We hire out small camera drones by the day, mostly to beginners, and many come back with a broken arm or leg. We want an electric quadcopter that stands up to this and that our own counter staff can mend.

1. We need 3,000 a year.
2. Opposite motors are 350 mm apart. With its propellers on, turned any way, it fits a case 500 x 500 x 260 mm inside.
3. It weighs no more than 1,100 g with its battery, without a camera.
4. It carries a 250 g camera and gimbal under the belly. The gimbal has four M3 holes, 40 x 24 mm apart, and needs 90 mm down to the ground, 11.1 V at up to 1 A, and a tilt signal.
5. It hovers for 15 minutes on one pack and lands with a fifth of the charge left.
6. For wind, full thrust is at least 1.75 times the weight with the camera on.
7. It uses the packs that we own: three-cell lithium polymer, 11.1 V, 4,000 mAh, 300 g, 34 x 41 x 96 mm, with XT60 plugs. Old ones swell by 0.5 mm in width and 1 mm in height. Customers change them without tools.
8. It takes 3 g landings with the camera on, and stands on a 20 degree slope, facing any way.
9. Staff replace an arm or a leg with hand tools and no soldering.
10. Customers change a propeller with one common hand tool. One of the wrong hand must not seat.
11. It holds its position hands-off, and lands by itself before the pack is harmed.
12. The pilot can tell nose from tail at 50 m.
13. It flies in dry weather and full sun.

The maker should be an established drone builder, with printing, machining, sheet work, moulding and electronics assembly in house or nearby, and suppliers of castings, composites, motors and radio gear.

# The design

**What a hired craft has to survive**

I budget 990 g for the craft, so it weighs 1.24 kg with the camera. A 3 g landing is then 1.24 x 9.81 x 3 = 36 N, or 18 N on each of two legs. The wind target asks for 1.75 x 12.2 = 21 N of thrust; I size each rotor for 6 N, 24 N in all.

**Propellers for a 350 mm diagonal**

Neighbouring motors stand 247 mm apart. Ten-inch propellers (254 mm) would overlap and just overfill the case. Six-inch ones fit easily, but hover needs about 72 W of ideal power; at 45% overall efficiency that empties four fifths of the 44 Wh pack in 13 minutes. Eight-inch propellers, 203 mm across, need 54 W, about 125 W from the pack with the boards. They leave 44 mm between discs.

**Direct drive**

At 6 N a rotor needs 52 W of ideal power. With a propeller efficiency of 65% and 9,000 rpm that is 0.085 N m. A 2208 outrunner gives 0.095 N m at peak and 0.06 N m continuously; hover with the camera takes about 0.043 N m. No reducer is needed. At 1,100 rpm/V, full thrust takes 10 A, half of what a 20 A speed controller carries.

Two 684 bearings sit in each aluminium motor base. The shaft is pressed into the bell and slides through the inner rings, so no pressing force goes through the balls. A shim and a clip under the lower bearing carry the thrust.

**Arms that break one at a time**

A frame cut from one 2 mm plate is simple, but one broken arm scraps it. A plate arm 15 mm wide also has a second moment of only 10 mm4 against lift. I use a flat oval carbon tube, 15 x 6 x 0.8 mm, with 143 mm4. At the socket's mouth, 6 N x 102 mm = 0.61 N m. Even with that whole moment at the 3.6 mm screw hole, the stress is below 20 MPa.

The oval also has room for three 2.3 mm phase wires: two on one side of the screw's bush and one on the other. Each end sits in a moulded seat with six crush ribs and is pinned by one screw. A bowed nylon brace ties the motor cup to the lower deck; I don't count on it in these figures.

**The pack between two decks**

On top, the pack would take the satellite module's clear sky. Slung below, it would take the camera's place. Between the decks it is guarded, and its height sets them 52 mm apart, which suits the arms: 6 N at the motor puts only some 14 N into each deck, in its plane.

Side plates 35 mm apart guide the pack. Ramped foam holds it down, and a gate with a captive thumb screw shuts it in. A ribbon pulls it out.

**Where the landing goes**

Upright legs beside the bay would avoid bending, but their skids would stand 95 mm apart, and the craft would tip at about 16 degrees. Legs splayed at 45 degrees put the skids 290 mm apart. The price is bending: 18 N x 97.5 mm = 1.8 N m. In an 8 x 5 mm carbon tube that is 42 MPa, and about the same at the screw hole, where roughly half the moment meets half the section.

The lower deck takes this moment across the craft, about 2.1 N m. Counting only the 38 mm between its windows, less a 14 mm lead slot, 24 x 2 mm of plate sees about 130 MPa. Phenolic laminate has no margin there. 7075-T6 yields near 500 MPa. Carbon plate would be lighter, but the mass limit doesn't need it. The other plates are lightly loaded, so they are laminate, which also insulates under the boards.

**Customers at the propeller**

The hub sits on flats, two on the anticlockwise rotors and three on the clockwise ones, so a wrong propeller stands 5 mm proud. A spinner clamps it on an M5 stud, left-handed on the clockwise rotors so that drag tightens it. A 1.5 mm hex key through its cross hole turns it.

With flats only 2 mm tall and a thread from the spinner's mouth on, a stubborn customer could still clamp a wrong propeller on 7 mm of stud, and the craft would tip over at take-off. So the flats are 5 mm tall and the spinner's thread starts 4.5 mm deep. Over a wrong propeller the stud reaches 4 mm into the spinner and stops 0.5 mm short of the thread. Over a right one it reaches 9 mm, which leaves 4.5 mm of thread, or 3.9 mm without the stud's chamfer. The thin key bends at some 0.5 N m, which clamps with about 500 N; that is 18 MPa of shear in the thread, where 6061-T6 yields near 160 MPa.

**Keeping current away from the compass**

The compass stands on a shelf under the canopy's fin, about 28 mm over the power board. The 2.5 mm2 main leads run side by side, held against a side plate, and rise to the board in line with its 50 A fuse, so that the fields of current and return largely cancel. The flight board takes off the rest by the measured current.

Phase wires rise through rubber grommets at each corner. The gimbal gets its own fuse and a keyed four-pin socket, which also carries the tilt signal; a grommet in each deck passes its lead.

**Nose, tail and sun**

Front arm roots, cups, braces, propellers and feet are red, the rear ones black or grey. Lamps light three windows in the face, and one lamp lights the tail. Canopy, face and tail cap are ASA, which stands sunlight. Motors and cage stay open to the air for cooling, which dry weather allows.

**Three thousand sets a year**

That volume pays for moulds, above all for pieces used four times. Corner frames, roots, cups, braces, brackets and propellers are PA6-GF30; red and black share a mould. The corner frame opens along the tube, so one pull forms its bore and cells. The lower deck is laser-cut; the laminate plates are routed. Motor bases, bells, adapters and spinners are turned from 6061-T6, and all but the spinner are then milled. Shafts are hardened and ground.

Carbon tubes, wound stators, magnet rings, bearings, speed controllers, receiver and satellite module are bought.

**Building and mending**

The upper deck comes first, with arm roots, power board and speed controllers. Corner frames slide over the roots, and side plates, tray and lower deck close the cage. Complete arms follow, then flight board, face, canopy and landing gear; battery and propellers come last.

To change an arm, staff take out four canopy screws, unplug three bullet plugs, and undo the socket and brace screws. A leg comes out with one screw at its bracket.

**Verdicts**

- Volume: the processes suit it; not costed.
- Size: met, 350 mm between opposite motors, 451 x 451 x 230 mm overall for a case of 500 x 500 x 260 mm.
- Mass: 990 g by estimate; to be weighed.
- Camera: met, with the hole pattern, supply and tilt signal, and 108 mm under the belly plate, where 90 mm is needed.
- Hover: about 17 minutes without a camera, to be tested. With 250 g it is missed, at about 12 minutes; a larger pack would not fit the bay. Nine-inch propellers alone would give some 12 x 9/8 = 13.5 minutes; with 5,000 mAh packs of some 375 g as well, which would leave 35 g of the mass limit for a larger bay and propellers, it would be 13.5 x 5/4 / (1.315/1.24)^1.5 = 15.5 minutes. That may still fall short: a gimbal that draws its full 11 W takes up to a minute off these times, a landing that starts at 24% of the charge takes the last twentieth of them, and at 6 N such propellers need 0.085 x 9/8 = 0.096 N m, just over the motors' peak. So I ask you: are 12 minutes with the camera enough, or should I work out the bay and propellers for such packs, and test flying time and thrust before you buy any?
- Thrust: 24 / 12.2 = 1.97 times the weight; to be tested.
- Packs: met without tools for a sound pack, 34 mm wide, but not shown for a swollen pack 34.5 mm wide: 34.7 mm is free beside the ribbon, and just 34.5 mm if both side plates stand at the inner end of their play. Their slots must move apart before the decks are released. Under the deck blocks there is 42.6 mm.
- Landing: to be tested in drops; the stresses worked out above are well inside the materials, with 42 MPa in a leg tube that stands some 300, and 130 MPa in the deck against 500. Brackets, T-joints and skids, and a landing on one foot, must still be worked out.
- Crashes: not shown; the blows that an arm and a leg survive have to be worked out and tested.
- Slope: met, about 30 degrees fore and aft and 40 sideways against the 20 asked, with the centre of mass taken at arm height.
- Repair: met, by screws and plugs.
- Propellers: met, with one hex key. Over a wrong one the spinner's thread doesn't reach the stud.
- Position hold: to be tested. I expect some 6 degrees of compass error in hover before correction.
- Self-landing: to be tested. At 10.2 V, corrected for the load, a pack is nearly empty. So the craft lands at 24% of the charge, counted from the measured current, or at a corrected 11.2 V, which is about a fifth, whichever comes first: the count can't tell that a pack took off part-charged. Hover with the camera takes 3,200 / 12 = 267 mAh a minute, so the 160 mAh above a fifth last 36 seconds. From 50 m the craft needs 33: 45 m at 2 m/s and the last 5 m at 0.5 m/s. The warning comes at 30% or 11.3 V. The voltage changes little with the charge here, so both voltages must be checked on your packs, old ones too.
- Nose from tail at 50 m: to be tested.
- Weather: met for dry use only; grit can enter the motors, so staff must check that they turn freely before each hire. For full sun, the heat in boards, motors and pack has to be measured in hover, and the canopy vented further if they run too hot.

Two more points stay open. The arms' first modes may fall within the rotors' range, which reaches 150 Hz at full thrust, so I must work them out from the tube's stiffness and the motor's mass before release, and stiffen tube or brace if they do. Then this needs a vibration test. And nothing cuts the motors for low voltage in the air, so a pack can be over-discharged if the landing is delayed, and may catch fire when it is next charged. So the pilot can steer the automatic landing, but not put it off. The flight board must also report a pack that fell below 10.2 V: can your staff keep such packs off the charger? The pack's plug is the only isolator.

The model that follows has eight-inch propellers and a bay for your present packs; it doesn't have the larger ones. I need your answer on flying time before the moulds for the bay and the propellers are ordered.

design.py (build123d, millimetres) builds the pieces and their assembly, and ends with product, the parts list, where each made piece names the folder of its shop programs. Its other words: bodies: what moves as one, the first standing still; joins: how the copies of a body hold; joints: a tree, each at 0 in the pose drawn; flexible: thin and springy; cables: drawn only; order: each copy with the way it comes from, and how far; show: about six seconds of the product at work; yearly: how many are made in a year; spec: the ratings, loads, sizes and flows of such a product; turn: leaves its place by turning; drives: what moves each axis; tools: tool points with their payload; balances: it walks, flies, swims or balances; tolerances: datums, sizes and fits that matter, by piece. Part 1 of 3:

FILE: design.py
"""Quadcopter. x points to the craft's left, y to its tail.

Heights count from the arm datum, the middle of an arm tube where it leaves its socket.
On a diagonal, u runs outward and v across. In an arm's own frame, s (x) runs along the tube and t (z) stands square to it.
"""
import math
from functools import cache

from build123d import *


# ---------------------------------------------------------------- layout
DATUM = 171  # arm datum over the floor
MOTOR_U = 175
DIHEDRAL, ARM_DROP = 7, -9  # the tube's slope, and where its axis meets the craft's
DIAGONALS = {"front left": -45, "front right": -135, "rear left": 45, "rear right": 135}
BLADE_ANGLES = {"front left": 33.7, "front right": -48.7, "rear left": -49.5, "rear right": 45}
PLATE = 2  # all plates
UPPER_Z, LOWER_Z = 10, -44  # undersides of the decks
DECK_TOP, BAY_FLOOR = UPPER_Z + PLATE, LOWER_Z + PLATE
DRAFT, SHUT_OFF, PLAY = 1, 4, 0.1  # SHUT_OFF: the lean of an edge at which the mould's halves meet
PILOT_20, PILOT_22, PILOT_25 = 1.6, 1.8, 2.0  # for thread-forming screws
CLEAR_20, CLEAR_22, CLEAR_25, CLEAR_3 = 2.2, 2.4, 2.6, 3.2
FRONT_LOBE = [(4, -48, 3), (8.4, -51.2, 5), (19.2, -51.2, 7), (19.2, -42.5, 1.4)]  # corners of the lower deck: x, y, radius
LEG_LOBE = [(34.4, 4.5, 3), (52.4, 4.5, 2.5), (52.4, 17.8, 6.5), (43.2, 17.8, 1.8), (43.2, 13.4, 2.4)]
TAIL_LOBE = [(19, 42.5, 1.4), (17.5, 55.8, 8)]

# ---------------------------------------------------------------- arm
TUBE_W, TUBE_H, TUBE_WALL = 15, 6, 0.8
TUBE_FROM, TUBE_TO = 50.5, 159.5  # ends
SOCKET_MOUTH, SOCKET_SCREW, SOCKET_SEAT = 73, 66, 5.4
CUP_MOUTH, CUP_SCREW, CUP_SEAT = 146, 151, 4.3
BUSH_D, BUSH_BORE, PHASE_D = 3.5, 2.3, 2.3  # a smooth bush parts each cross screw from the 18 AWG phase wires
CRUSH_R, CRUSH_GRIP, CRUSH_FROM = 0.8, 0.02, 1.5
LINER_W, LINER_H = 17.2, 8.2
ROOT_BACK, ROOT_WEB, ROOT_FRONT, ROOT_SPAN, ROOT_LOW = 46, 47.7, 50.3, 43, -6
ROOT_SCREWS, ROOT_PILOT = [(48.1, -18), (48.1, 18)], 9
DECK_LOBE = [(ROOT_FRONT, 16.2), (51.5, 17.4), (51.5, 22)]  # u, v of the upper deck's edge round a root screw
CORNER_FACE, CORNER_BACK, CORNER_RIB, CORNER_ROUND = 57.5, 50.5, 1.4, 0.8
CORNER_OUTLINE = [(12.3, -41), (18.2, -2), (13.9, 25)]  # half width, t
CORNER_FRONT = [(CORNER_FACE + 1.4, 27), (CORNER_FACE, 7.5), (CORNER_FACE, -3), (53.4, -20), (49, -31)]  # s, t
CORNER_TOE, CORNER_HEEL, CORNER_FOOT, CORNER_INSTEP = 47, 39, 4, 5.3  # u, u, height at the heel and at the frame
CORNER_REAR = [(46.5, -36), (48.6, -26), (CORNER_BACK, -14), (CORNER_BACK, 13)]  # u, z
CORNER_HOOD = [(44.5, 19), (44.5, 25)]
CORNER_WINDOW = [(9.6, 7.4), (8.8, 18.4)]
CORNER_SLOT = [(5.6, -35.7), (5.6, -8.4)]
CORNER_SCREWS = [(42.5, -9.2), (42.5, 9.2)]
SOCKET_BASE, SOCKET_WAIST, SOCKET_TIP = (26, 14.4), (23.4, 13), (21, 11.6)
BRACE_W, BRACE_T, BRACE_LEVEL, BRACE_END = 9.2, 2.4, -6.8, 157
BRACE_LINE = [(33, -37.5), (46, -36.4), (56, -33.2), (67, -27.8), (80, -20.5), (96, -12.5), (112, -6.2), (128, -1.5)]  # u, z
BRACE_BOSS_U, BRACE_BOSS_D, BRACE_BOSS_H = 33, 7, 6.5
BRACE_CELLS, BRACE_PITCH, BRACE_FIRST, BRACE_RIB = 12, 7.4, 58, 1.3
CUP_D, CUP_BORE, CUP_POCKET, CUP_FLAT, CUP_VENT = 34, 30.4, 26.2, 14.2, 9.5
CUP_BOTTOM, CUP_FLOOR, CUP_LEDGE, CUP_RIM = 3.3, 5.5, 11.6, 17.5
SLEEVE_W, SLEEVE_H, SLEEVE_KEEL, SLEEVE_LOW = 18.6, 11.8, 15.6, -9.6
SLEEVE_BLEND = [(155, SLEEVE_W), (161, 20.6), (167, 26)]  # s, width: the sleeve flows into the cup

# ---------------------------------------------------------------- motor, from the floor of its cup
BASE_D, BASE_T, STATOR_BORE, STATOR_STEP, BASE_H, BASE_WAY = 25, 4, 11, 12, 17.6, 8
BOLT_CROSS, BOLT_TURN = [(9.5, 0), (0, 8), (-9.5, 0), (0, -8)], 45  # the 16 x 19 mm M3 motor pattern
BASE_VENTS, BASE_VENT_R, BASE_VENT_D = (-135, -45, 45), 9.2, 4
WAY_TURN, WAY_FROM, WAY_W, WAY_R = 180 - BOLT_TURN, 7.5, 9, 2  # the notch that takes the phase wires under the turning ring
SHAFT_D, BEARING_D, BEARING_W, BEARING_SEAT = 4, 9, 4, 8.99  # 684 bearings, a light press fit in their seats
JOURNAL_D = SHAFT_D - 0.01  # under its collar, the shaft slides in the inner rings
BALL_D, BALL_PCD = 1.3, 6.5
SHIM_D, SHIM_T, CLIP_T, GROOVE_D, GROOVE_W = 6, 0.5, 0.6, 3.2, 0.7  # DIN 6799 3.2; its groove leaves the rotor 0.1 of end float
SHAFT_FROM, SHAFT_TO, COLLAR_D, COLLAR_T = -2.4, 23.4, 5.5, 0.5  # the bell is pressed down to the collar, which lies on the upper bearing
STATOR_D, STATOR_Z, STATOR_H, TEETH, POLES = 22, 7.3, 8, 12, 14
BELL_D, RING_BORE, RING_Z, RING_H, MAGNET_BORE = 27.5, 25.7, 6.7, 10, 22.6
BELL_SPIGOT_Z, BELL_HOLLOW, BELL_CEILING, BELL_BAND, BELL_TOP = 15.5, 23.6, BASE_H + COLLAR_T, 18, 22
BELL_BOSS_D, BELL_BOSS_H, BELL_BORE, BELL_LEAD_IN = 7, 1.5, 3.97, 0.3
SPOKES, SPOKE_W, VENT_TURN, VENT_IN, VENT_OUT, VENT_R = 6, 3.3, -18, 9.4, 13, 0.85
ADAPTER_D, ADAPTER_T, ADAPTER_PCD, ADAPTER_CBORE = 18.5, 4.5, 12, 2.2
DRIVE_D, DRIVE_FLAT, DRIVE_H = 7.6, 2.8, 5  # a flat's distance from the axis; a wrong propeller stands on top of the flats
FLATS_CCW, FLATS_CW = 2, 3  # a propeller of the wrong hand doesn't go onto its seat
STUD_D, STUD_PITCH, STUD_H, STUD_RELIEF = 5, 0.8, 17, (8.4, 10, 4)  # M5; relief from, to, diameter; under it the plain stud centres the hub
HUB_D, HUB_H, PROP_R = 13, 8, 101.5
# Blade: radius, leading edge y and z, trailing edge y and z, thickness. About 106 mm pitch.
BLADE = [(4, 3.2, 6.2, -2.8, 1.7, 3), (11, 6.2, 7.9, -1.9, 1.9, 2.9), (20, 9.2, 9.4, -1.7, 2.1, 2.6), (30, 11.5, 9.9, -2.6, 1.9, 2.2),
         (40, 13.1, 9.4, -4.6, 1.7, 1.9), (50, 13.8, 8.8, -6.6, 1.9, 1.7), (60, 14.1, 8.4, -7.7, 2.4, 1.6), (70, 13.7, 8.3, -7.6, 3.2, 1.4),
         (80, 12.7, 8.4, -6.4, 4.3, 1.3), (91, 10.8, 8.5, -4.4, 5.7, 1.1), (102, 8, 8.7, -1.8, 7.1, 1)]
BLADE_LAND, BLADE_CAMBER, BLADE_STEPS = 0.85, 0.035, [0, 0.2, 0.45, 0.7, 0.9, 1]
BLADE_TIP = [(93.5, 12), (99.4, 5), (PROP_R, -4)]
SPINNER_D, SPINNER_H, SPINNER_TAP, SPINNER_DRILL = 16.2, 18.7, 10.5, 12
SPINNER_CLEAR, SPINNER_START = 5.3, 4.5  # the thread starts so deep that the stud can't reach it over a wrong propeller
TOMMY_D, TOMMY_Z = 2, 14.8  # the cross hole for the pin that tightens it
SPINNER_SKIRT = [(8.1, 1.6), (7, 3), (6.6, 3), (6.6, 3.8), (5.9, 4.2)]  # radius, height
SPINNER_OGIVE = [(4.6, 11), (2, 17.5)]

# ---------------------------------------------------------------- canopy, face and tail
SHELL = 1.5
DOME = [(12, 47, -58.4, 59.2), (20, 46.6, -58, 57.8), (28, 45.3, -57.5, 54.8), (35, 42.9, -56.6, 49.8), (41, 38.8, -54.2, 42.6),
        (45, 34, -50, 35.2), (48, 28.1, -44, 27.4), (50, 22, -36.8, 19.4), (51.3, 15, -28, 10)]  # z, half width, nose y, tail y
FIN = [(-44, 14.2, 54.2, 20, 45.8), (-26, 14.5, 56.4, 20.3, 50.4), (-8, 14.3, 56.8, 20, 52), (10, 13.2, 55.4, 18.8, 51.3),
       (28, 11.2, 51.9, 16.2, 48), (45, 8.7, 46.8, 12.4, 42.8), (61, 5.7, 40.8, 7.6, 37)]  # y, half width and z of the top and of the shoulder
RIM_RISE = (47, 16)  # from this y on, the rim climbs off the deck at this angle: the tail overhangs the battery gate
NOSE_SEAM, TAIL_SEAM, NOSE_GAP = -44, 60.2, 20.3
NOTCH, NOTCH_U = [(16.9, 11), (14.9, 23.3)], 43
CANOPY_SCREWS = [(x, y) for x in (-39.8, 39.8) for y in (-16.5, 16.5)]
FACE_R, FACE_CENTRE, FACE_WALL, DIFFUSER_T = 115, (0, 49.4, 5), 1.4, 1.1
FACE_REAR = [(3.4, -29.6), (17.2, -22.4), (19.9, 8), (20, 45.8), (14.2, 54.2)]  # half width, z at the seam
FACE_TIP, FACE_FRONT = -67, [(2.6, -28), (15.6, -21.4), (18.7, 8), (19.4, 38.6), (12.8, 49.2)]
FACE_WINDOWS = [[(3.4, 20.1), (17.2, 39.4), (12, 48.2)],
                [(4.8, 9.3), (12.4, -11.8), (15.1, 2), (16.3, 16), (16.2, 31), (4.6, 17.4)],
                [(2.2, -24), (10.9, -17.6), (3, 5.8)]]
FACE_SCREWS = [(-16.1, 34.2), (16.1, 34.2), (-13.8, -15.6), (13.8, -15.6)]
NOSE_Y = -53  # front of the nose plate
NOSE_FOOT, HOOK_W, HOOK_T, HOOK_H = -23, 8, 1.6, 2.5  # its lower edge stands in a hook of the tray's wall, behind the chin
LAMP_SIZE, LAMP_T, LAMP_Y, LAMP_Z = (22, 48), 1, -55, 8
LAMP_HOLES = [(-7.8, -11.6), (7.8, -11.6), (0, 10.8)]  # behind the bars of the face
DIFFUSER_OUTLINE = [(2.4, -26), (14, -19.8), (17.2, 8), (17.8, 39.9), (12.2, 49.3)]
DIFFUSER_POSTS = [(x * side, z) for x, z in ((14.2, 22), (13.2, -5)) for side in (-1, 1)]
TAIL_FRONT = [(8.3, 15.8), (8, 37.3), (6, 41.1)]  # half width, z at the seam
TAIL_REAR = [(4.2, -9.9), (4.7, 9.9), (3.6, 11.8)]  # half width, height over the lamp on the slanted face
TAIL_FACE_Y, TAIL_SLOPE, TAIL_WALL, TAIL_SCREW_Z, TAIL_LAMP_Z = 67, 13, 1, 37.2, 26
LENS_PANE, LENS_PROUD, LENS_LEDGE, LENS_WALL = [(3.2, 17.7), (3.4, 35)], 0.4, 0.4, 1.2  # the pane fills the face but for a rim

BATTERY, BAY_W = (34, 96, 41), 35  # the bay takes a pack that has swollen to 35 x 42.5
RIBBON_T, RIBBON_W, RIBBON_SIDE, RIBBON_END, RIBBON_Z = 0.3, 10, 40, 31, -29  # the pack's pull tab
PAD, PAD_Z = (18, 3.9, 20), -24  # foam, as the pack squeezes it from 6 thick
CUSHION, CUSHION_RAMP, RAMP_ANGLE, CUSHION_Y = (20, 20, 9), 4, 20, 20.5  # likewise, from 11 thick
TRAY_T, TRAY_END, TRAY_RAMP = 2, 51.2, [(6, 2), (0.8, 0.9), (0, 0.4)]  # the ramp's way from the end, and its height
SIDE_X, SIDE_RELIEF, SIDE_TAB, SIDE_TAB_Y = (BAY_W + PLATE) / 2, 2.2, 3, 27.4  # the bay's side plates, tabbed into both decks
SIDE_NICK, SIDE_SHOULDER = 2.8, 3  # the nick takes the cutter's radius out of the corner at a tab
WALL_T, WALL_KNEE, WALL_TONGUE = 2.4, NOSE_FOOT - HOOK_T, (20, -3)  # the pack's front stop: width and top of the tongue that bears the pad
WALL_BOW = [(NOSE_Y + PLATE, WALL_KNEE), (-50, -33), (-48, BAY_FLOOR)]  # y, z: it falls back under the chin
WALL_FOOT, WALL_ROUND, WALL_HALF, WALL_SHOULDER = 12.5, 6, 15.5, -20  # half widths at foot and knee; its shoulders pass a driver to the face screws
FINGER_Y, FINGER_L, FINGER_T, FINGER_TOP, FINGER_GRIP = 16.5, 4, 1.7, -22, 0.2  # a finger holds the main leads against the side plate
GATE_Y, GATE_T, GATE_TOP, GATE_TAB, GATE_LUGS, GATE_RIBS, LEAD_Z = 51.6, 1.6, 10.8, 11, (-9, 9), (-11.5, 11.5), -15
GATE_ROWS = [(BAY_FLOOR, 13.5, 0.1, 0.3), (-36, 16.4, 1, 2.8), (-26, 18.8, 2.4, 5.2), (-14, 20.2, 2.7, 5.7), (-5, 20.8, 1.6, 3.9),
             (-0.5, 20.6, 0.6, 1.8), (2, 19.6, 0.1, 0.3)]  # z, half width, and how far its edge and its middle bulge
KNOB_D, KNOB_H, KNOB_REACH, FERRULE_D, FERRULE_HOLE, FERRULE_H = 10, 7, 4, 7, 5.5, 4  # captive M3 panel screw with a low knob, under the tail
BLOCK_SCREWS, BLOCK_INSERT_Z, INSERT_D, INSERT_L = [(x, GATE_Y - 4.9) for x in (-7.5, 7.5)], 6.5, 4, 4  # M3 inserts
BLOCK_L, BLOCK_LOW, BLOCK_RAMP = 7.4, 2.6, (2, 0.7)
BLOCKS = [Pos(), Pos(0, GATE_Y + NOSE_Y + PLATE) * Rot(0, 0, 180)]  # one deck block holds the gate, the other the nose plate
STACK = [(x, y) for x in (-15.25, 15.25) for y in (-15.25, 15.25)]  # the 30.5 mm flight controller pattern
BOARD_T, SPACER_H, DAMPER_H, TAPE_T = 1.6, 3, 9, 1
POWER_SIZE, POWER_CORNER, POWER_TAB, FLIGHT_SIZE = (39, 47), 5.9, (-30.2, 13), 39  # the tab takes the main leads: its end and width
POWER_Z = DECK_TOP + SPACER_H
FLIGHT_Z = POWER_Z + BOARD_T + DAMPER_H
MAIN_PADS = {"plus": (-21.2, 0), "minus": (-26.8, 0)}  # in line with the fuse, so that the fields of the current and its return cancel at the compass
ESC_PADS = {"plus": (4.7, 20.3), "minus": (8.8, 20.3)}  # mirrored to all four corners
SHELF_POSTS, SHELF_H = [(0, -34), (0, 34)], 30  # the compass stands as high as the fin allows
SHELF_Z = DECK_TOP + SHELF_H
ESC, ESC_U, ESC_SHIFT = (12, 24, 4), 33.3, 7
WIRE_U, WIRE_SLOT, WIRE_BEND = 42, (14, 4.4), 6.9
RECEIVER, RECEIVER_X = (11, 20, 4), 34
LEAD_D, LEAD_BEND, LEAD_RISE, LEAD_LOW = 4, 12, 47, -30  # 2.5 mm2 silicone wire; y at which it enters the cage, z at which it runs forward
LEAD_X = -(BAY_W / 2 + PLATE + (LEAD_D + PLAY) / 2)
GIMBAL_WAYS = {UPPER_Z: (25, 5), LOWER_Z: (23.3, 0)}  # for a gimbal's lead, through each deck

LEG_ANGLE, LEG_START, LEG_D, LEG_WALL, LEG_SEAT, LEG_SHOULDER = 45, (47.5, -43.5), 8, 1.5, 20, 1
SKID_X, SKID_Z, SKID_D, SKID_WALL, SKID_L = 145, -160, 6, 1, 189
ELBOW = (SKID_X - LEG_START[0]) / math.sin(math.radians(LEG_ANGLE))  # down the leg
NECK = LEG_START[1] - ELBOW * math.cos(math.radians(LEG_ANGLE)) - SKID_Z
JOINT_D, JOINT_BEND, JOINT_MOUTH, JOINT_SEAT, JOINT_SCREW, JOINT_PAD, JOINT_SLOT = 11.4, 14, 20, 6, 14.5, 6.4, 2.8
JOINT_SLEEVE_D, JOINT_SLEEVE_L = 9.6, 47
JOINT_FLARE = [(12, 5.6, 5.6), (8, 5.1, 6.1), (5, 4.3, 7.9), (3, 3.4, 11.4)]  # height over the skid, half thickness, half length
BRACKET_FACE, BRACKET_L, BRACKET_SCREW, BRACKET_DISH = 7, 25.8, 8.5, (3.7, 5.9, 1.2)  # square to the leg, and up it; the dish's radii and depth
BRACKET_IN, BRACKET_OUT, BRACKET_ROUND, BRACKET_EDGE = 27.5, 54, 6, 1.5
BRACKET_SIDE = [(13.8, BAY_FLOOR), (11.6, -30), (7.4, -19.5)]  # half width, z: the flanks bulge
WELL, WELL_AT, BRACKET_WALL, PILOT_DEPTH = (5, 6.6), (7.6, 14.8), 1.7, 4.6  # across and up the leg
BRACKET_KEEL = [(3, 12.4), (3, 23.6)]  # half width, and up the leg
BRACKET_POCKETS = [[(5.9, -1), (8.2, -1), (8.2, 9.6), (5.9, 9.6)], [(5.6, 20.1), (8, 20.1), (6.7, 23.6), (4.8, 23.6)]]
LEG_L = LEG_SEAT + ELBOW - JOINT_SEAT
LEG_HOLES = [LEG_SEAT - BRACKET_SCREW, LEG_L - JOINT_SCREW + JOINT_SEAT]  # from the upper end
BRACKET_SCREWS = [(45, -10.7), (45, 10.7)]
BELLY_SCREWS, BELLY_GAP = [(31.6, -9.6), (31.6, 9.6)], 17
BELLY_Z = LOWER_Z - BELLY_GAP - PLATE
FOOT_RUNNER, FOOT_TRACK, FOOT_DROP, FOOT_SOLE, FOOT_ARCH, FOOT_GRIP = 5.4, 10.4, 8.3, -4.4, 4.8, 0.5
FOOT_ENDS, FOOT_ARCHES = (-31.5, 6.5), [(-29, -23), (-5.5, 2.5)]  # from the end of the skid

UP = (Align.CENTER, Align.CENTER, Align.MIN)
DOWN = (Align.CENTER, Align.CENTER, Align.MAX)
ARM = Pos(0, 0, ARM_DROP) * Rot(0, -DIHEDRAL, 0)
LEVEL = ARM.inverse()  # the diagonal's level frame, seen from the arm
LEG = Pos(LEG_START[0], 0, LEG_START[1]) * Rot(0, -LEG_ANGLE, 0)  # z runs up the leg
UPRIGHT = LEG.inverse()  # the craft's frame, seen from the leg
NECK_FOOT = Rot(0, LEG_ANGLE, 0) * Pos(0, 0, -NECK)  # the skid's axis, seen from the T-joint's elbow


# ================================================================ helpers
def on_arm(u, z):
    """s and t of a point of the diagonal plane."""
    p = (LEVEL * Pos(u, 0, z)).position
    return p.X, p.Z


def off_arm(s, t):
    p = (ARM * Pos(s, 0, t)).position
    return p.X, p.Z


def level(z):
    """The level plane at height z, in the arm's frame."""
    return Plane(LEVEL * Pos(0, 0, z))


def across(y):
    """The plane at y, with the sketch's axes along x and z; its normal points forward."""
    return Plane.XZ.offset(-y)


def turned(point, angle):
    p = Vector(*point).rotate(Axis.Z, angle)
    return p.X, p.Y


def on_diagonals(points):
    return [turned(p, a) for a in DIAGONALS.values() for p in points]


def both_sides(points):
    return [(side * x, y) for side in (1, -1) for x, y in points]


def outline(points, radius=0.0, grow=0.0):
    """A polygon through the points, grown all round and with its corners rounded."""
    points = [Vector(*p) for p in points]
    if sum(a.cross(b).Z for a, b in zip(points, points[1:] + points[:1])) < 0:
        points.reverse()
    moved = []
    for a, b, c in zip(points[-1:] + points[:-1], points, points[1:] + points[:1]):
        m, n = (way.normalized().cross(Vector(0, 0, 1)) for way in (b - a, c - b))
        moved.append(b + (m + n) * (grow / (1 + m.dot(n))))
    face = Face(Wire.make_polygon(moved))
    return face.fillet_2d(radius, face.vertices()) if radius else face


def symmetric(half, radius=0.0, grow=0.0):
    """The same from the right half of an outline, listed from the bottom up."""
    return outline(half + [(-x, y) for x, y in reversed(half)], radius, grow)


def blended(half):
    """The same with a radius of its own at each corner: x, y, radius."""
    face = symmetric([(x, y) for x, y, _ in half])
    for x, y, radius in half:
        face = face.fillet_2d(radius, [v for v in face.vertices() if math.dist((abs(v.X), v.Y), (x, y)) < 1e-6])
    return face


def tube_sketch(w, h, s):
    with BuildSketch(Plane.YZ.offset(s)) as sketch:
        SlotOverall(w, h)
    return sketch.sketch


def turning(profile):
    """A half section for a revolve about z, from radius and height pairs."""
    return Plane.XZ * outline(profile)


# ================================================================ arm
@cache
def tube_seat(mouth, stop, way_to):
    """The room for an arm tube: lead-in, seat down to a shoulder, and the way on for the wires. Six crush ribs take up the tube's play."""
    w, h, inward = TUBE_W + PLAY, TUBE_H + PLAY, math.copysign(1, stop - mouth)
    with BuildPart() as seat:
        loft([tube_sketch(w + 0.6, h + 0.6, mouth), tube_sketch(w, h, mouth + inward * 0.5), tube_sketch(w, h, stop)], ruled=True)
        with BuildSketch(Plane.YZ.offset(mouth + inward * CRUSH_FROM)):
            stand = CRUSH_R - CRUSH_GRIP
            with GridLocations(TUBE_W / 2, TUBE_H + 2 * stand, 2, 2):
                Circle(CRUSH_R)
            with GridLocations(TUBE_W + 2 * stand, 0, 2, 1):
                Circle(CRUSH_R)
        extrude(amount=stop - mouth, mode=Mode.SUBTRACT)
        loft([tube_sketch(TUBE_W - 2 * TUBE_WALL, TUBE_H - 2 * TUBE_WALL, s) for s in (stop, way_to)])
    return seat.part


@cache
def cross_screw_hole(s, seat, bottom=-12):
    """Counterbore and pilot hole: the screw forms its thread on both sides of the tube's bush, and pins the tube in its seat."""
    with BuildPart() as hole:
        with Locations((s, 0, seat)):
            Cylinder(4.5 / 2, 30, align=UP)
            Cylinder(PILOT_22 / 2, seat - bottom, align=DOWN)
    return hole.part


@cache
def arm_root_moulding():
    """Hangs under the upper deck by its two posts; its liner takes the tube."""
    half = ROOT_SPAN / 2
    with BuildPart() as root:
        with BuildSketch(level(ROOT_LOW - 6)) as plan:
            with Locations((ROOT_BACK, 0)):
                Rectangle(ROOT_FRONT - ROOT_BACK, ROOT_SPAN, align=(Align.MIN, Align.CENTER))
            fillet(plan.vertices().group_by(Axis.X)[-1], 3.2)
            fillet(plan.vertices().group_by(Axis.X)[0], 0.8)
            add(symmetric([(13.5, ROOT_WEB), (14.5, ROOT_BACK)]).rotate(Axis.Z, -90), mode=Mode.SUBTRACT)
        extrude(amount=UPPER_Z - ROOT_LOW + 6)
        split(bisect_by=Plane((ROOT_BACK, 0, ROOT_LOW), z_dir=(-0.02, 0, 1)))
        extrude(Plane.YZ.offset(ROOT_BACK - 2) * symmetric([(half - 11.5, 7.6), (half - 10.5, 20)], 2), 12, mode=Mode.SUBTRACT)
        start = on_arm(ROOT_WEB + 1, 0)[0]
        loft([tube_sketch(LINER_W + 0.45, LINER_H + 0.45, start), tube_sketch(LINER_W - 0.1, LINER_H - 0.1, SOCKET_MOUTH)])
        add(tube_seat(SOCKET_MOUTH, TUBE_FROM, ROOT_BACK - 2), mode=Mode.SUBTRACT)
        add(cross_screw_hole(SOCKET_SCREW, SOCKET_SEAT), mode=Mode.SUBTRACT)
    return root.part


def root_pilots():
    return [LEVEL * Pos(u, v, UPPER_Z) for u, v in ROOT_SCREWS]


def make_arm_root():
    with BuildPart() as root:
        add(arm_root_moulding())
        with Locations(root_pilots()):
            Cylinder(PILOT_22 / 2, ROOT_PILOT, align=DOWN, mode=Mode.SUBTRACT)
    return root.part


def corner_rear(shift=0.0):
    """The corner frame's back from the foot up, as s and t."""
    return [on_arm(u + shift, z) for u, z in CORNER_REAR]


def corner_foot():
    return [on_arm(CORNER_TOE, BAY_FLOOR), on_arm(CORNER_HEEL, BAY_FLOOR), on_arm(CORNER_HEEL, BAY_FLOOR + CORNER_FOOT),
            on_arm(CORNER_REAR[0][0] - 1.2, BAY_FLOOR + CORNER_INSTEP)]


@cache
def corner_core_side():
    """What is hollow from behind: the socket's bore and the room under the hood."""
    back = on_arm(CORNER_BACK, 0)[0]
    with BuildPart() as hood:
        extrude(Plane.YZ.offset(44) * symmetric([(16.9, 8), CORNER_OUTLINE[2]], 2, -1.4), 12, taper=DRAFT)
        split(bisect_by=Plane(LEVEL * Pos(CORNER_BACK, 0, 0) * Rot(0, -90, 0)))
    with BuildPart() as bore:
        loft([tube_sketch(LINER_W + 0.6, LINER_H + 0.6, back - 3), tube_sketch(LINER_W, LINER_H, SOCKET_MOUTH + 1)])
        with Locations([Pos(back - 3, side * 8.4, 5) * Rot(0, 90, 0) for side in (1, -1)]):  # against sink marks
            Cone(0.85, 0.75, CORNER_FACE - back + 2, align=UP)
    return hood.part, bore.part


@cache
def corner_frame_moulding():
    """Ties the decks together at a corner, and carries the arm's socket."""
    side = CORNER_FRONT + corner_foot() + corner_rear() + [on_arm(*p) for p in CORNER_HOOD]
    front = Plane.YZ.offset(CORNER_FACE + 1.5)
    with BuildSketch() as cells:
        add(symmetric(CORNER_OUTLINE, 2, -CORNER_RIB))
        add(symmetric([(CORNER_WINDOW[0][0] + 0.4, 0), CORNER_WINDOW[1]], 3, CORNER_RIB), mode=Mode.SUBTRACT)
        add(symmetric([(CORNER_SLOT[0][0], -45), (CORNER_SLOT[0][0], 0)], 0, CORNER_RIB), mode=Mode.SUBTRACT)
        add(symmetric([(20, -50), (20, -34.2)]), mode=Mode.SUBTRACT)
        SlotOverall(SOCKET_BASE[0] + 0.2, SOCKET_BASE[1] + 0.2, mode=Mode.SUBTRACT)
        for t, slope in ((5.2, 25), (-1.2, 0), (-7.2, -25)):  # webs from the socket to the rim
            for way in (1, -1):
                with Locations(Pos(way * 13.5, t) * Rot(0, 0, way * slope)):
                    Rectangle(11, 1.2, mode=Mode.SUBTRACT)
    with BuildPart() as pockets:
        for cell in cells.faces():
            if cell.area > 4:
                extrude(front * cell, 20, dir=(-1, 0, 0), taper=0.6)
        floor = corner_rear(CORNER_RIB)
        extrude(Plane.XZ * outline([(floor[0][0] - 0.5, -36), *floor, on_arm(CORNER_BACK + CORNER_RIB, 26), (65, 28), (65, -36)]), 25, both=True, mode=Mode.INTERSECT)
        load_bearing = pockets.solids().sort_by(Axis.Z)[:-1]  # the cells beside and under the socket
        fillet([edge for cell in load_bearing for edge in cell.edges() if edge.center().X < front.origin.X - PLAY], CORNER_ROUND)
    with BuildPart() as corner:
        extrude(Plane.YZ.offset(33) * symmetric(CORNER_OUTLINE, 3.2, 0.3), CORNER_FACE - 31, taper=0.7)
        extrude(Plane.XZ * outline(side), 25, both=True, mode=Mode.INTERSECT)
        add(pockets.part, mode=Mode.SUBTRACT)
        flare = tube_sketch(SOCKET_BASE[0] - 0.2, SOCKET_BASE[1] - 0.2, CORNER_FACE + 1)
        loft([tube_sketch(*SOCKET_BASE, CORNER_FACE - 2), flare])
        loft([flare, tube_sketch(*SOCKET_WAIST, CORNER_FACE + 6), tube_sketch(*SOCKET_TIP, SOCKET_MOUTH)])
        extrude(Plane.YZ.offset(CORNER_FACE - 2) * symmetric([(2.3, -8.1), (2.3, -4.6)], 1), SOCKET_SCREW - CORNER_FACE + 4.5, taper=0.6)
        for window, radius in ((CORNER_WINDOW, 2), (CORNER_SLOT, 1)):
            extrude(front * symmetric(window, radius), 29, dir=(-1, 0, 0), taper=0.5, mode=Mode.SUBTRACT)
        add(list(corner_core_side()), mode=Mode.SUBTRACT)
        add(cross_screw_hole(SOCKET_SCREW, SOCKET_SEAT), mode=Mode.SUBTRACT)
    return corner.part


def corner_pilots():
    return [LEVEL * Pos(u, v, BAY_FLOOR) for u, v in CORNER_SCREWS]


def make_corner_frame():
    with BuildPart() as corner:
        add(corner_frame_moulding())
        with Locations(corner_pilots()):
            Cylinder(PILOT_22 / 2, CORNER_INSTEP, align=UP, mode=Mode.SUBTRACT)
    return corner.part


def cup_axis():
    """s of the guard ring's middle."""
    return on_arm(MOTOR_U, (CUP_LEDGE + CUP_RIM) / 2)[0]


@cache
def cup_bowl():
    """The cup under its guard ring: a cone with a flat at each vent."""
    s, top = cup_axis(), 4.5
    with BuildPart() as bowl:
        with Locations((s - 0.3, 0, top)):
            Cone(CUP_D / 2 - 2.8, CUP_D / 2, 18, align=DOWN)
        for angle in (0, 90, -90):
            split(bisect_by=Plane(Pos(s, 0, -1) * Rot(0, 0, angle) * Pos(CUP_FLAT, 0, 0) * Rot(0, SHUT_OFF - 90, 0)))
        split(bisect_by=level(CUP_BOTTOM))
        chamfer(bowl.faces().sort_by(Axis.Z)[0].edges(), 0.8)
        split(bisect_by=level(CUP_LEDGE), keep=Keep.BOTTOM)
    return bowl.part


@cache
def cup_slide_side():
    """The tube's seat and the slot for the brace."""
    with BuildPart() as slot:
        with Locations((CUP_MOUTH, 0, BRACE_LEVEL)):
            Box(TUBE_TO - CUP_MOUTH + 1, BRACE_W + 0.3, BRACE_T + 0.2, align=(Align.MIN, Align.CENTER, Align.CENTER))
    return tube_seat(CUP_MOUTH, TUBE_TO, TUBE_TO + 7), slot.part


@cache
def make_motor_cup():
    """Its walls stand square to the tube, its floor and rim lie level."""
    s, low = cup_axis(), -7
    with BuildPart() as ring:
        with Locations((s, 0, -4)):
            Cone(CUP_D / 2 + 0.1, CUP_D / 2 - 0.1, 13, align=UP)
        split(bisect_by=level(CUP_LEDGE))
        split(bisect_by=level(CUP_RIM), keep=Keep.BOTTOM)
        fillet(ring.faces().sort_by(Axis.Z)[-1].edges(), 0.7)
    with BuildPart() as upper_room:
        with Locations((s, 0, -4)):
            Cone(CUP_BORE / 2 - 0.1, CUP_BORE / 2 + 0.15, 16, align=UP)
        split(bisect_by=level(CUP_LEDGE))
    with BuildPart() as lower_room:
        with Locations((s - 0.8, 0, low - 4)):
            Cone(CUP_POCKET / 2 - 0.1, CUP_POCKET / 2 + 0.2, 16, align=UP)
        with BuildSketch(Plane.XY.offset(5)):
            with Locations((s, 0)):
                Rectangle(CUP_VENT, CUP_D)
                Rectangle(CUP_D / 2, CUP_VENT, align=(Align.MIN, Align.CENTER))
        extrude(amount=-16, taper=2)
        split(bisect_by=level(CUP_FLOOR))
        split(bisect_by=level(CUP_LEDGE), keep=Keep.BOTTOM)
    with BuildPart() as cup:
        add([cup_bowl(), ring.part])
        for sections in ([(CUP_MOUTH, SLEEVE_W), SLEEVE_BLEND[0]], SLEEVE_BLEND):
            loft([Plane.YZ.offset(x) * symmetric([(w / 2, -SLEEVE_H / 2 + 1.2), (w / 2, SLEEVE_H / 2)], 4.6) for x, w in sections])
        extrude(Plane.YZ.offset(CUP_MOUTH) * symmetric([(SLEEVE_KEEL / 2 - 0.2, SLEEVE_LOW), (SLEEVE_KEEL / 2, -2)], 0.8), TUBE_TO - CUP_MOUTH + 5.5)
        split(bisect_by=level(CUP_RIM), keep=Keep.BOTTOM)
        add([upper_room.part, lower_room.part], mode=Mode.SUBTRACT)
        add(list(cup_slide_side()), mode=Mode.SUBTRACT)
        add(cross_screw_hole(CUP_SCREW, CUP_SEAT), mode=Mode.SUBTRACT)
        for (x, y), d in [((0, 0), BEARING_D + 0.4)] + [(turned(p, BOLT_TURN), 3.6) for p in BOLT_CROSS]:
            along, t = on_arm(MOTOR_U + x, (CUP_BOTTOM + CUP_FLOOR) / 2)
            with Locations((along, y, t)):
                Cylinder(d / 2, 5, mode=Mode.SUBTRACT)
    return cup.part


def brace_edge(lift):
    """A line along the brace, so far over its middle: the bow, and the straight tongue in the cup."""
    slope = Vector(math.cos(math.radians(DIHEDRAL)), math.sin(math.radians(DIHEDRAL)))
    middle = Edge.make_spline([Vector(*p) for p in BRACE_LINE + [off_arm(CUP_MOUTH - 1, BRACE_LEVEL)]], [Vector(1, 0), slope])
    points = [middle @ (k / 12) + Vector(0, 0, lift).cross(middle % (k / 12)) for k in range(13)]
    return [Edge.make_spline(points, [Vector(1, 0), slope]), Edge.make_line(points[-1], Vector(*off_arm(BRACE_END, BRACE_LEVEL + lift)))]


def brace_band(low, high):
    a, b = brace_edge(low), brace_edge(high)
    return Plane.XZ * Face(Wire([*a, *b, Edge.make_line(a[0] @ 0, b[0] @ 0), Edge.make_line(a[1] @ 1, b[1] @ 1)]))


@cache
def make_brace():
    """A bowed ladder from the cup to the lower deck."""
    foot = BAY_FLOOR + TRAY_T
    with BuildPart() as cells:
        with Locations([(BRACE_FIRST + k * BRACE_PITCH, 0, -20) for k in range(BRACE_CELLS)]):
            Box(BRACE_PITCH - BRACE_RIB, BRACE_W - 2.6, 60)
        extrude(brace_band(-0.2, 3), BRACE_W, both=True, mode=Mode.INTERSECT)
    with BuildPart() as brace:
        extrude(brace_band(-BRACE_T / 2, BRACE_T / 2), BRACE_W / 2, both=True)
        add(cells.part, mode=Mode.SUBTRACT)
        with Locations((BRACE_BOSS_U, 0, foot)):
            Cylinder(BRACE_BOSS_D / 2, 2.6, align=UP)
            with Locations((0, 0, 2.6)):
                Cone(BRACE_BOSS_D / 2, BRACE_BOSS_D / 2 - 0.2, BRACE_BOSS_H - 2.6, align=UP)
            Cylinder(PILOT_22 / 2, BRACE_BOSS_H, align=UP, mode=Mode.SUBTRACT)
        with Locations((off_arm(CUP_SCREW, BRACE_LEVEL)[0], 0, 0)):
            Cylinder(CLEAR_25 / 2, 20, mode=Mode.SUBTRACT)
    return brace.part


# ================================================================ motor and propeller
def wire_way():
    """The notch in the base's flange; it opens toward the arm."""
    with BuildSketch() as notch:
        with PolarLocations(WAY_FROM, 1, WAY_TURN):
            RectangleRounded(10, WAY_W, WAY_R, align=(Align.MIN, Align.CENTER))
    return notch.sketch


def make_motor_base():
    seat = BEARING_SEAT / 2
    with BuildPart() as base:
        revolve(turning([(seat + 0.3, 0), (BASE_D / 2 - 0.3, 0), (BASE_D / 2, 0.3), (BASE_D / 2, BASE_T), (STATOR_STEP / 2, BASE_T),
                         (STATOR_STEP / 2, STATOR_Z), (STATOR_BORE / 2 - 0.02, STATOR_Z), (STATOR_BORE / 2 - 0.02, BASE_H - 0.3), (STATOR_BORE / 2 - 0.32, BASE_H),
                         (seat + 0.3, BASE_H), (seat, BASE_H - 0.3), (seat, BASE_H - BEARING_W), (BASE_WAY / 2, BASE_H - BEARING_W),
                         (BASE_WAY / 2, BEARING_W), (seat, BEARING_W), (seat, 0.3)]), Axis.Z)
        with Locations(BOLT_CROSS):
            Cylinder(3 / 2, BASE_T, align=UP, mode=Mode.SUBTRACT)
        with Locations([turned((BASE_VENT_R, 0), angle) for angle in BASE_VENTS]):
            Cylinder(BASE_VENT_D / 2, BASE_T, align=UP, mode=Mode.SUBTRACT)
        extrude(wire_way(), BASE_T, mode=Mode.SUBTRACT)
    return base.part


def vent_sketch():
    """One window between two spokes of the bell."""
    with BuildSketch() as vent:
        Circle(VENT_OUT)
        Circle(VENT_IN, mode=Mode.SUBTRACT)
        apex = SPOKE_W / 2 / math.sin(math.pi / SPOKES)
        add(outline([(apex, 0), (apex + 12, -12 * math.tan(math.pi / SPOKES)), (apex + 12, 12 * math.tan(math.pi / SPOKES))]), mode=Mode.INTERSECT)
        fillet(vent.vertices(), VENT_R)
    return vent.sketch


def make_bell():
    with BuildPart() as bell:
        revolve(turning([(BELL_HOLLOW / 2, BELL_SPIGOT_Z), (RING_BORE / 2 - 0.32, BELL_SPIGOT_Z), (RING_BORE / 2 - 0.02, BELL_SPIGOT_Z + 0.3),
                         (RING_BORE / 2 - 0.02, RING_Z + RING_H), (BELL_D / 2, RING_Z + RING_H), (BELL_D / 2, BELL_BAND), (ADAPTER_D / 2, BELL_TOP),
                         (BELL_BOSS_D / 2 - 0.02, BELL_TOP), (BELL_BOSS_D / 2 - 0.02, BELL_TOP + BELL_BOSS_H - 0.3), (BELL_BOSS_D / 2 - 0.32, BELL_TOP + BELL_BOSS_H),
                         (BELL_BORE / 2, BELL_TOP + BELL_BOSS_H), (BELL_BORE / 2, BELL_CEILING + BELL_LEAD_IN), (BELL_BORE / 2 + BELL_LEAD_IN, BELL_CEILING),
                         (BELL_HOLLOW / 2, BELL_CEILING)]), Axis.Z)
        with BuildSketch(Plane.XY.offset(BELL_CEILING - 0.2)):
            with PolarLocations(0, SPOKES, VENT_TURN):
                add(vent_sketch())
        extrude(amount=BELL_TOP - BELL_CEILING + 1, mode=Mode.SUBTRACT)
        with Locations((0, 0, BELL_CEILING)), PolarLocations(ADAPTER_PCD / 2, 3, 90):
            Cylinder(2 / 2, BELL_TOP - BELL_CEILING, align=UP, mode=Mode.SUBTRACT)
    return bell.part


def make_shaft():
    r, journal, top = SHAFT_D / 2, JOURNAL_D / 2, -SHIM_T
    with BuildPart() as shaft:
        revolve(turning([(0, SHAFT_FROM), (journal - 0.3, SHAFT_FROM), (journal, SHAFT_FROM + 0.3), (journal, top - GROOVE_W), (GROOVE_D / 2, top - GROOVE_W), (GROOVE_D / 2, top),
                         (journal, top), (journal, BASE_H), (COLLAR_D / 2, BASE_H), (COLLAR_D / 2, BELL_CEILING), (r, BELL_CEILING),
                         (r, SHAFT_TO - 0.3), (r - 0.3, SHAFT_TO), (0, SHAFT_TO)]), Axis.Z)
    return shaft.part

def prop_adapter(flats):
    low, high, relief = STUD_RELIEF
    r, top = STUD_D / 2, ADAPTER_T + STUD_H
    with BuildPart() as adapter:
        revolve(turning([(0, BELL_BOSS_H + 0.2), (BELL_BOSS_D / 2, BELL_BOSS_H + 0.2), (BELL_BOSS_D / 2, 0), (ADAPTER_D / 2, 0), (ADAPTER_D / 2, ADAPTER_T - 0.5),
                         (ADAPTER_D / 2 - 0.5, ADAPTER_T), (DRIVE_D / 2, ADAPTER_T), (DRIVE_D / 2, ADAPTER_T + DRIVE_H), (r, ADAPTER_T + DRIVE_H), (r, ADAPTER_T + low),
                         (relief / 2, ADAPTER_T + low), (relief / 2, ADAPTER_T + high), (r, ADAPTER_T + high), (r, top - 0.6), (r - 0.6, top), (0, top)]), Axis.Z)
        with Locations((0, 0, ADAPTER_T)), PolarLocations(DRIVE_FLAT + 1, flats, 90):
            Box(2, DRIVE_D, DRIVE_H, align=UP, mode=Mode.SUBTRACT)
        with Locations((0, 0, ADAPTER_T)), PolarLocations(ADAPTER_PCD / 2, 3, 90):
            Cylinder(CLEAR_20 / 2, ADAPTER_T, align=DOWN, mode=Mode.SUBTRACT)
            Cylinder(4 / 2, ADAPTER_CBORE, align=DOWN, mode=Mode.SUBTRACT)
    return adapter.part


def make_prop_adapter():
    return prop_adapter(FLATS_CCW)


def make_prop_adapter_left():
    """With a left-hand thread, for the two rotors that turn clockwise."""
    return prop_adapter(FLATS_CW)


def spinner_nose():
    """The ogive and the round tip, as two arcs in radius and height."""
    ogive = Edge.make_three_point_arc(SPINNER_SKIRT[-1], *SPINNER_OGIVE)
    r, z = SPINNER_OGIVE[-1]
    rise = SPINNER_H - z
    radius = (r * r + rise * rise) / (2 * rise)
    half = math.asin(r / radius) / 2
    return ogive, Edge.make_three_point_arc((r, z), (radius * math.sin(half), SPINNER_H - radius * (1 - math.cos(half))), (0, SPINNER_H))


def make_spinner():
    core = 4.2 / 2  # tap drill for M5
    with BuildPart() as spinner:
        with BuildSketch(Plane.XZ):
            with BuildLine():
                Polyline((0, SPINNER_H), (0, SPINNER_DRILL + core * math.tan(math.radians(31))), (core, SPINNER_DRILL), (core, SPINNER_TAP), (STUD_D / 2, SPINNER_TAP),
                         (STUD_D / 2, SPINNER_START), (SPINNER_CLEAR / 2, SPINNER_START), (SPINNER_CLEAR / 2, 0), (SPINNER_D / 2 - 0.3, 0), (SPINNER_D / 2, 0.3), *SPINNER_SKIRT)
                add(list(spinner_nose()))
            make_face()
        revolve(axis=Axis.Z)
        with Locations(Pos(0, 0, TOMMY_Z) * Rot(0, 90, 0)):
            Cylinder(TOMMY_D / 2, SPINNER_D, mode=Mode.SUBTRACT)
    return spinner.part


def make_spinner_left():
    """The same with a left-hand thread."""
    return make_spinner()


def blade_line(row, side):
    """Points across a blade from its trailing edge: side 1 is the back, -1 the face, 0 the line between them."""
    r, lead_y, lead_z, trail_y, trail_z, thick = row
    chord = math.hypot(lead_y - trail_y, lead_z - trail_z)
    steep = chord / (lead_y - trail_y)
    points = []
    for f in BLADE_STEPS:
        belly = math.sin(math.pi * f ** 1.6) ** 0.8 if f < 1 else 0
        z = trail_z + f * (lead_z - trail_z) + 4 * f * (1 - f) * BLADE_CAMBER * chord * min(r / 30, 1)
        points.append(Vector(r, trail_y + f * (lead_y - trail_y), z + side * (BLADE_LAND + (thick - BLADE_LAND) * belly) * steep / 2))
    return points


def blade_section(row):
    back, face = blade_line(row, 1), blade_line(row, -1)
    return Face(Wire([Edge.make_spline(back, parameters=BLADE_STEPS), Edge.make_line(back[-1], face[-1]),
                      Edge.make_spline(face, parameters=BLADE_STEPS), Edge.make_line(face[0], back[0])]))


@cache
def hub_seat(flats):
    """The bore for the M5 stud, and the pocket for the adapter's flats."""
    with BuildPart() as seat:
        with BuildSketch():
            Circle(DRIVE_D / 2 + PLAY)
            with PolarLocations(DRIVE_FLAT + PLAY / 2 + 1, flats, 90):
                Rectangle(2, DRIVE_D, mode=Mode.SUBTRACT)
        extrude(amount=DRIVE_H + 0.2)
        Cylinder((STUD_D + PLAY) / 2, HUB_H, align=UP)
    return seat.part


@cache
def propeller_blank():
    """Hub and blades of the anticlockwise hand."""
    with BuildSketch(Plane.XY.offset(-2)) as beyond_tip:
        with BuildLine():
            ThreePointArc(*BLADE_TIP)
            Polyline(BLADE_TIP[2], (PROP_R + 5, BLADE_TIP[2][1]), (PROP_R + 5, BLADE_TIP[0][1]), BLADE_TIP[0])
        make_face()
    with BuildPart() as blade:
        loft([blade_section(row) for row in BLADE])
        extrude(beyond_tip.sketch, 16, dir=(0, 0, 1), mode=Mode.SUBTRACT)
    with BuildPart() as propeller:
        revolve(turning([(0, 0), (HUB_D / 2 - 0.1, 0), (HUB_D / 2, HUB_H / 2), (HUB_D / 2 - 0.1, HUB_H), (0, HUB_H)]).rotate(Axis.Z, 90), Axis.Z)
        with PolarLocations(0, 2):
            add(blade.part)
    return propeller.part


def make_propeller_ccw():
    with BuildPart() as propeller:
        add(propeller_blank())
        add(hub_seat(FLATS_CCW), mode=Mode.SUBTRACT)
    return propeller.part


def make_propeller_cw():
    with BuildPart() as propeller:
        add(propeller_blank())
        mirror(about=Plane.XZ, mode=Mode.REPLACE)
        add(hub_seat(FLATS_CW), mode=Mode.SUBTRACT)
    return propeller.part


# ================================================================ canopy, face, tail
@cache
def dome(wall=0.0):
    sections = []
    for k, (z, half, nose, tail) in enumerate(DOME):
        below, above = DOME[max(k - 1, 0)], DOME[min(k + 1, len(DOME) - 1)]
        lean = math.atan2(below[1] - above[1], above[0] - below[0])
        inward, down = wall * math.cos(lean), wall * math.sin(lean) + (k == 0) * bool(wall)
        with BuildSketch(Plane.XY.offset(z - down)) as section:
            with Locations((0, (nose + tail) / 2)):
                Ellipse((tail - nose) / 2 - inward, half - inward, rotation=-90)
        sections.append(section.sketch)
    with BuildPart() as body:
        loft(sections)
    return body.part


def tail_wall(inset=0.0):
    """The plane that ends the fin; its normal points forward."""
    return Plane(Pos(0, TAIL_SEAM - inset, DECK_TOP) * Rot(90 + 0.6, 0, 0))


@cache
def fin(wall=0.0):
    rows = [(FIN[0][0] - 1, *FIN[0][1:])] + FIN[1:]
    with BuildPart() as body:
        loft([across(y) * symmetric([(side + 0.7, DECK_TOP - 5), (side, shoulder), (top, crest)], 2.2 - wall, -wall) for y, top, crest, side, shoulder in rows])
        split(bisect_by=tail_wall(wall))
        split(bisect_by=Plane.XY.offset(DECK_TOP - bool(wall)))
    return body.part


def tail_rim():
    """The plane of the canopy's rim under the tail."""
    return Plane(Pos(0, RIM_RISE[0], DECK_TOP) * Rot(RIM_RISE[1], 0, 0))


@cache
def nose_gap():
    """Where the face stands in the canopy."""
    with BuildPart() as gap:
        extrude(Plane.XY.offset(60) * symmetric([(NOSE_GAP + 0.8, -80), (NOSE_GAP + 0.3, NOSE_SEAM + 0.1)]), 55, dir=(0, 0, -1), taper=0.6)
    return gap.part


@cache
def corner_notches():
    with BuildPart() as notches:
        for angle in DIAGONALS.values():
            extrude(Rot(0, 0, angle) * (Plane.YZ.offset(NOTCH_U) * symmetric([(NOTCH[0][0] + 1, 5), NOTCH[1]], 3.2)), 80)
    return notches.part


@cache
def canopy_room():
    """The inside of the canopy, less its four bosses."""
    with BuildPart() as room:
        add([dome(SHELL), fin(SHELL)])
        for x, y in CANOPY_SCREWS:
            with Locations((x, y, DECK_TOP)):
                Cone(2.2, 2.5, 28, align=UP, mode=Mode.SUBTRACT)
            with BuildSketch(Plane.XY.offset(DECK_TOP + 24)):
                with Locations((x + math.copysign(4.2, x), y)):
                    Rectangle(6, 1.4)
            extrude(amount=-23.5, taper=0.5, mode=Mode.SUBTRACT)
        with Locations([(x, y, DECK_TOP) for x, y in CANOPY_SCREWS]):
            Cylinder(PILOT_22 / 2, 8.5, align=UP)
            Cone(PILOT_22 / 2, PILOT_22 / 2 - 0.25, 18, align=UP)
    return room.part


@cache
def tail_holes():
    """For the tail cap's screw and the tail lamp."""
    with BuildPart() as holes:
        for z, d in ((TAIL_SCREW_Z, CLEAR_20), (TAIL_LAMP_Z, 3 + PLAY)):
            with Locations(Pos(0, TAIL_SEAM - 3, z) * Rot(-90, 0, 0)):
                Cylinder(d / 2, 60, align=UP)
    return holes.part


@cache
def make_canopy():
    with BuildPart() as canopy:
        add([dome(), fin()])
        add(canopy_room(), mode=Mode.SUBTRACT)
        add([nose_gap(), corner_notches(), tail_holes()], mode=Mode.SUBTRACT)
        split(bisect_by=tail_rim())
    return canopy.part


@cache
def face_ball(depth):
    """The face is part of a sphere; this is what lies behind it at a depth."""
    with BuildPart() as ball:
        with Locations(FACE_CENTRE):
            Sphere(FACE_R - depth, rotation=(0, 0, 90))
    return ball.part


@cache
def face_hood(wall=0.0):
    with BuildPart() as hood:
        loft([across(NOSE_SEAM) * symmetric(FACE_REAR, 2.2 - wall, -wall), across(FACE_TIP) * symmetric(FACE_FRONT, 2.2 - wall, -wall)], ruled=True)
        add(face_ball(wall), mode=Mode.INTERSECT)
    return hood.part


def face_edge():
    """The rear edge of the face frame from the chin up, as y and z."""
    return [(NOSE_Y - 0.3, -35), (NOSE_Y - 0.3, 17), (NOSE_SEAM - 0.3, 33), (NOSE_SEAM - 0.3, 60)]


@cache
def face_panes(grow=0.0):
    with BuildPart() as panes:
        for window in FACE_WINDOWS:
            extrude(across(NOSE_Y) * symmetric(window, 0.4, grow), 15, dir=(0, -1, 0))
    return panes.part


@cache
def face_room():
    with BuildPart() as room:
        add(face_hood(FACE_WALL))
        with Locations([across(NOSE_Y).location * Pos(x, z) for x, z in FACE_SCREWS]):
            Cone(1.9, 2.1, 14, align=UP, mode=Mode.SUBTRACT)
        with BuildSketch(across(NOSE_Y - 14)):  # webs from the upper bosses to the wall
            with Locations([(x + math.copysign(2.4, x), z) for x, z in FACE_SCREWS[:2]]):
                Rectangle(4, 3.4)
        extrude(amount=-13.7, taper=0.7, mode=Mode.SUBTRACT)
        with Locations([across(NOSE_Y).location * Pos(x, z) for x, z in FACE_SCREWS]):
            Cylinder(PILOT_20 / 2, 5.2, align=UP)
    return room.part


@cache
def make_face_frame():
    with BuildPart() as windows:
        add(face_panes())
        add(face_ball(FACE_WALL + 0.05), mode=Mode.SUBTRACT)
    with BuildPart() as frame:
        add(face_hood())
        extrude(Plane.YZ * outline(face_edge() + [(-30, 60), (-30, -35)]), 30, both=True, mode=Mode.SUBTRACT)
        add([face_room(), windows.part], mode=Mode.SUBTRACT)
    return frame.part


def lamp_bosses():
    return [across(LAMP_Y - LAMP_T).location * Pos(x, LAMP_Z + z) for x, z in LAMP_HOLES]


@cache
def make_diffuser():
    """A milky plate behind the face frame, with a raised pane in each window. Its posts bear on the nose plate."""
    with BuildPart() as panes:
        add(face_panes(-0.15))
        add(face_ball(0.2), mode=Mode.INTERSECT)
    with BuildPart() as studs:
        with Locations([across(NOSE_Y).location * Pos(x, z) for x, z in DIFFUSER_POSTS]):
            Cone(1.1, 1.3, 14, align=UP)
        with Locations(lamp_bosses()):
            Cone(2, 2.15, 10, align=UP)
            Cylinder(PILOT_20 / 2, 6, align=UP, mode=Mode.SUBTRACT)
        add(face_ball(FACE_WALL + 0.5), mode=Mode.INTERSECT)
    with BuildPart() as diffuser:
        with BuildSketch(across(NOSE_Y + 1)):
            add(symmetric(DIFFUSER_OUTLINE, 0.8))
            with Locations([(x + math.copysign(2, x), z) for x, z in FACE_SCREWS]):
                SlotOverall(8.4, 4.4, mode=Mode.SUBTRACT)
        extrude(amount=16)
        add(face_ball(FACE_WALL), mode=Mode.INTERSECT)
        add(panes.part)
        add(face_ball(FACE_WALL + DIFFUSER_T), mode=Mode.SUBTRACT)
        add(studs.part)
    return diffuser.part


def tail_face(depth=0.0):
    """The slanted plane of the tail lamp; its normal points forward."""
    return Plane(Pos(0, TAIL_FACE_Y, TAIL_LAMP_Z) * Rot(90 - TAIL_SLOPE, 0, 0)).offset(depth)


@cache
def tail_hood(wall=0.0):
    """A wedge from the end of the fin to the slanted face."""
    with BuildPart() as hood:
        loft([across(TAIL_SEAM - 0.5) * symmetric(TAIL_FRONT, 1.6 - wall, -1.2 * wall), tail_face() * symmetric(TAIL_REAR, 1.6 - wall, -1.2 * wall)], ruled=True)
        if wall:
            split(bisect_by=tail_face(wall))
    return hood.part


def lens_pane(grow):
    with BuildPart() as pane:
        extrude(across(TAIL_SEAM - 1) * symmetric(LENS_PANE, 1.8 + grow, grow), 14, dir=(0, 1, 0))
    return pane.part


@cache
def tail_room():
    with BuildPart() as room:
        add(tail_hood(TAIL_WALL))
        with Locations(Pos(0, TAIL_SEAM - 2, TAIL_SCREW_Z) * Rot(-90, 0, 0)):
            Cone(1.85, 2, 12, align=UP, mode=Mode.SUBTRACT)
            Cylinder(PILOT_20 / 2, 6.8, align=UP)
        add(lens_pane(0))
    return room.part


def make_tail_cap():
    with BuildPart() as cap:
        add(tail_hood())
        split(bisect_by=tail_wall(), keep=Keep.BOTTOM)
        add(tail_room(), mode=Mode.SUBTRACT)
    return cap.part


def lens_channel(grow, longer):
    """A straight bar behind the pane, so much wider than it and longer at its lower end."""
    (low_w, low), (high_w, high) = LENS_PANE
    return across(TAIL_SEAM - 1) * symmetric([(low_w + grow, low - longer), (high_w + grow, high + 2)], 0.3)


def lens_top():
    """The leaning plane that ends the lens's legs."""
    return Plane(Pos(0, TAIL_FACE_Y + 1, LENS_PANE[1][1]) * Rot(-SHUT_OFF, 0, 0))


@cache
def lens_room():
    with BuildPart() as room:
        extrude(lens_channel(LENS_LEDGE - LENS_WALL, 2), 10, dir=(0, 1, 0), taper=0.6)
        split(bisect_by=tail_face(TAIL_WALL + LENS_WALL))
    return room.part


def make_tail_lens():
    """A pane on two legs, shut in between cap and canopy."""
    with BuildPart() as lens:
        extrude(lens_channel(LENS_LEDGE, 0), 10, dir=(0, 1, 0), taper=0.6)
        split(bisect_by=tail_face(TAIL_WALL))
        split(bisect_by=lens_top(), keep=Keep.BOTTOM)
        add(lens_pane(-PLAY).split(tail_face(TAIL_WALL + 0.3), Keep.BOTTOM))
        split(bisect_by=tail_face(-LENS_PROUD))
        split(bisect_by=tail_wall(), keep=Keep.BOTTOM)
        add(lens_room(), mode=Mode.SUBTRACT)
    return lens.part


# ================================================================ plates
def plate(sketch, holes, thickness=PLATE):
    """A flat plate with its holes, given as diameter: places."""
    with BuildPart() as part:
        extrude(sketch, thickness)
        for d, places in holes.items():
            with Locations(places):
                Cylinder(d / 2, thickness, align=UP, mode=Mode.SUBTRACT)
    return part.part


BLOCK_HOLES = [tuple((block * Pos(x, y)).position)[:2] for block in BLOCKS for x, y in BLOCK_SCREWS]
UPPER_HOLES = {CLEAR_22: on_diagonals(ROOT_SCREWS) + CANOPY_SCREWS + BLOCK_HOLES, CLEAR_3: STACK + SHELF_POSTS}
LOWER_HOLES = {CLEAR_22: on_diagonals(CORNER_SCREWS + [(BRACE_BOSS_U, 0)]) + both_sides(BRACKET_SCREWS), CLEAR_3: both_sides(BELLY_SCREWS)}
NOSE_HOLES = {CLEAR_20: FACE_SCREWS, CLEAR_3: [(0, BLOCK_INSERT_Z)]}
BELLY_HOLES = {CLEAR_3: both_sides(BELLY_SCREWS) + [(x, y) for x in (-20, 20) for y in (-13, 11)]}  # the inner four take a gimbal
SHELF_HOLES = {CLEAR_3: SHELF_POSTS}


def side_slots():
    """For the tabs of the bay's side plates."""
    with BuildSketch() as slots:
        with GridLocations(2 * SIDE_X, 2 * SIDE_TAB_Y, 2, 2):
            SlotOverall(SIDE_TAB + PLATE + 0.4, PLATE + 0.2, rotation=90)
    return slots.sketch
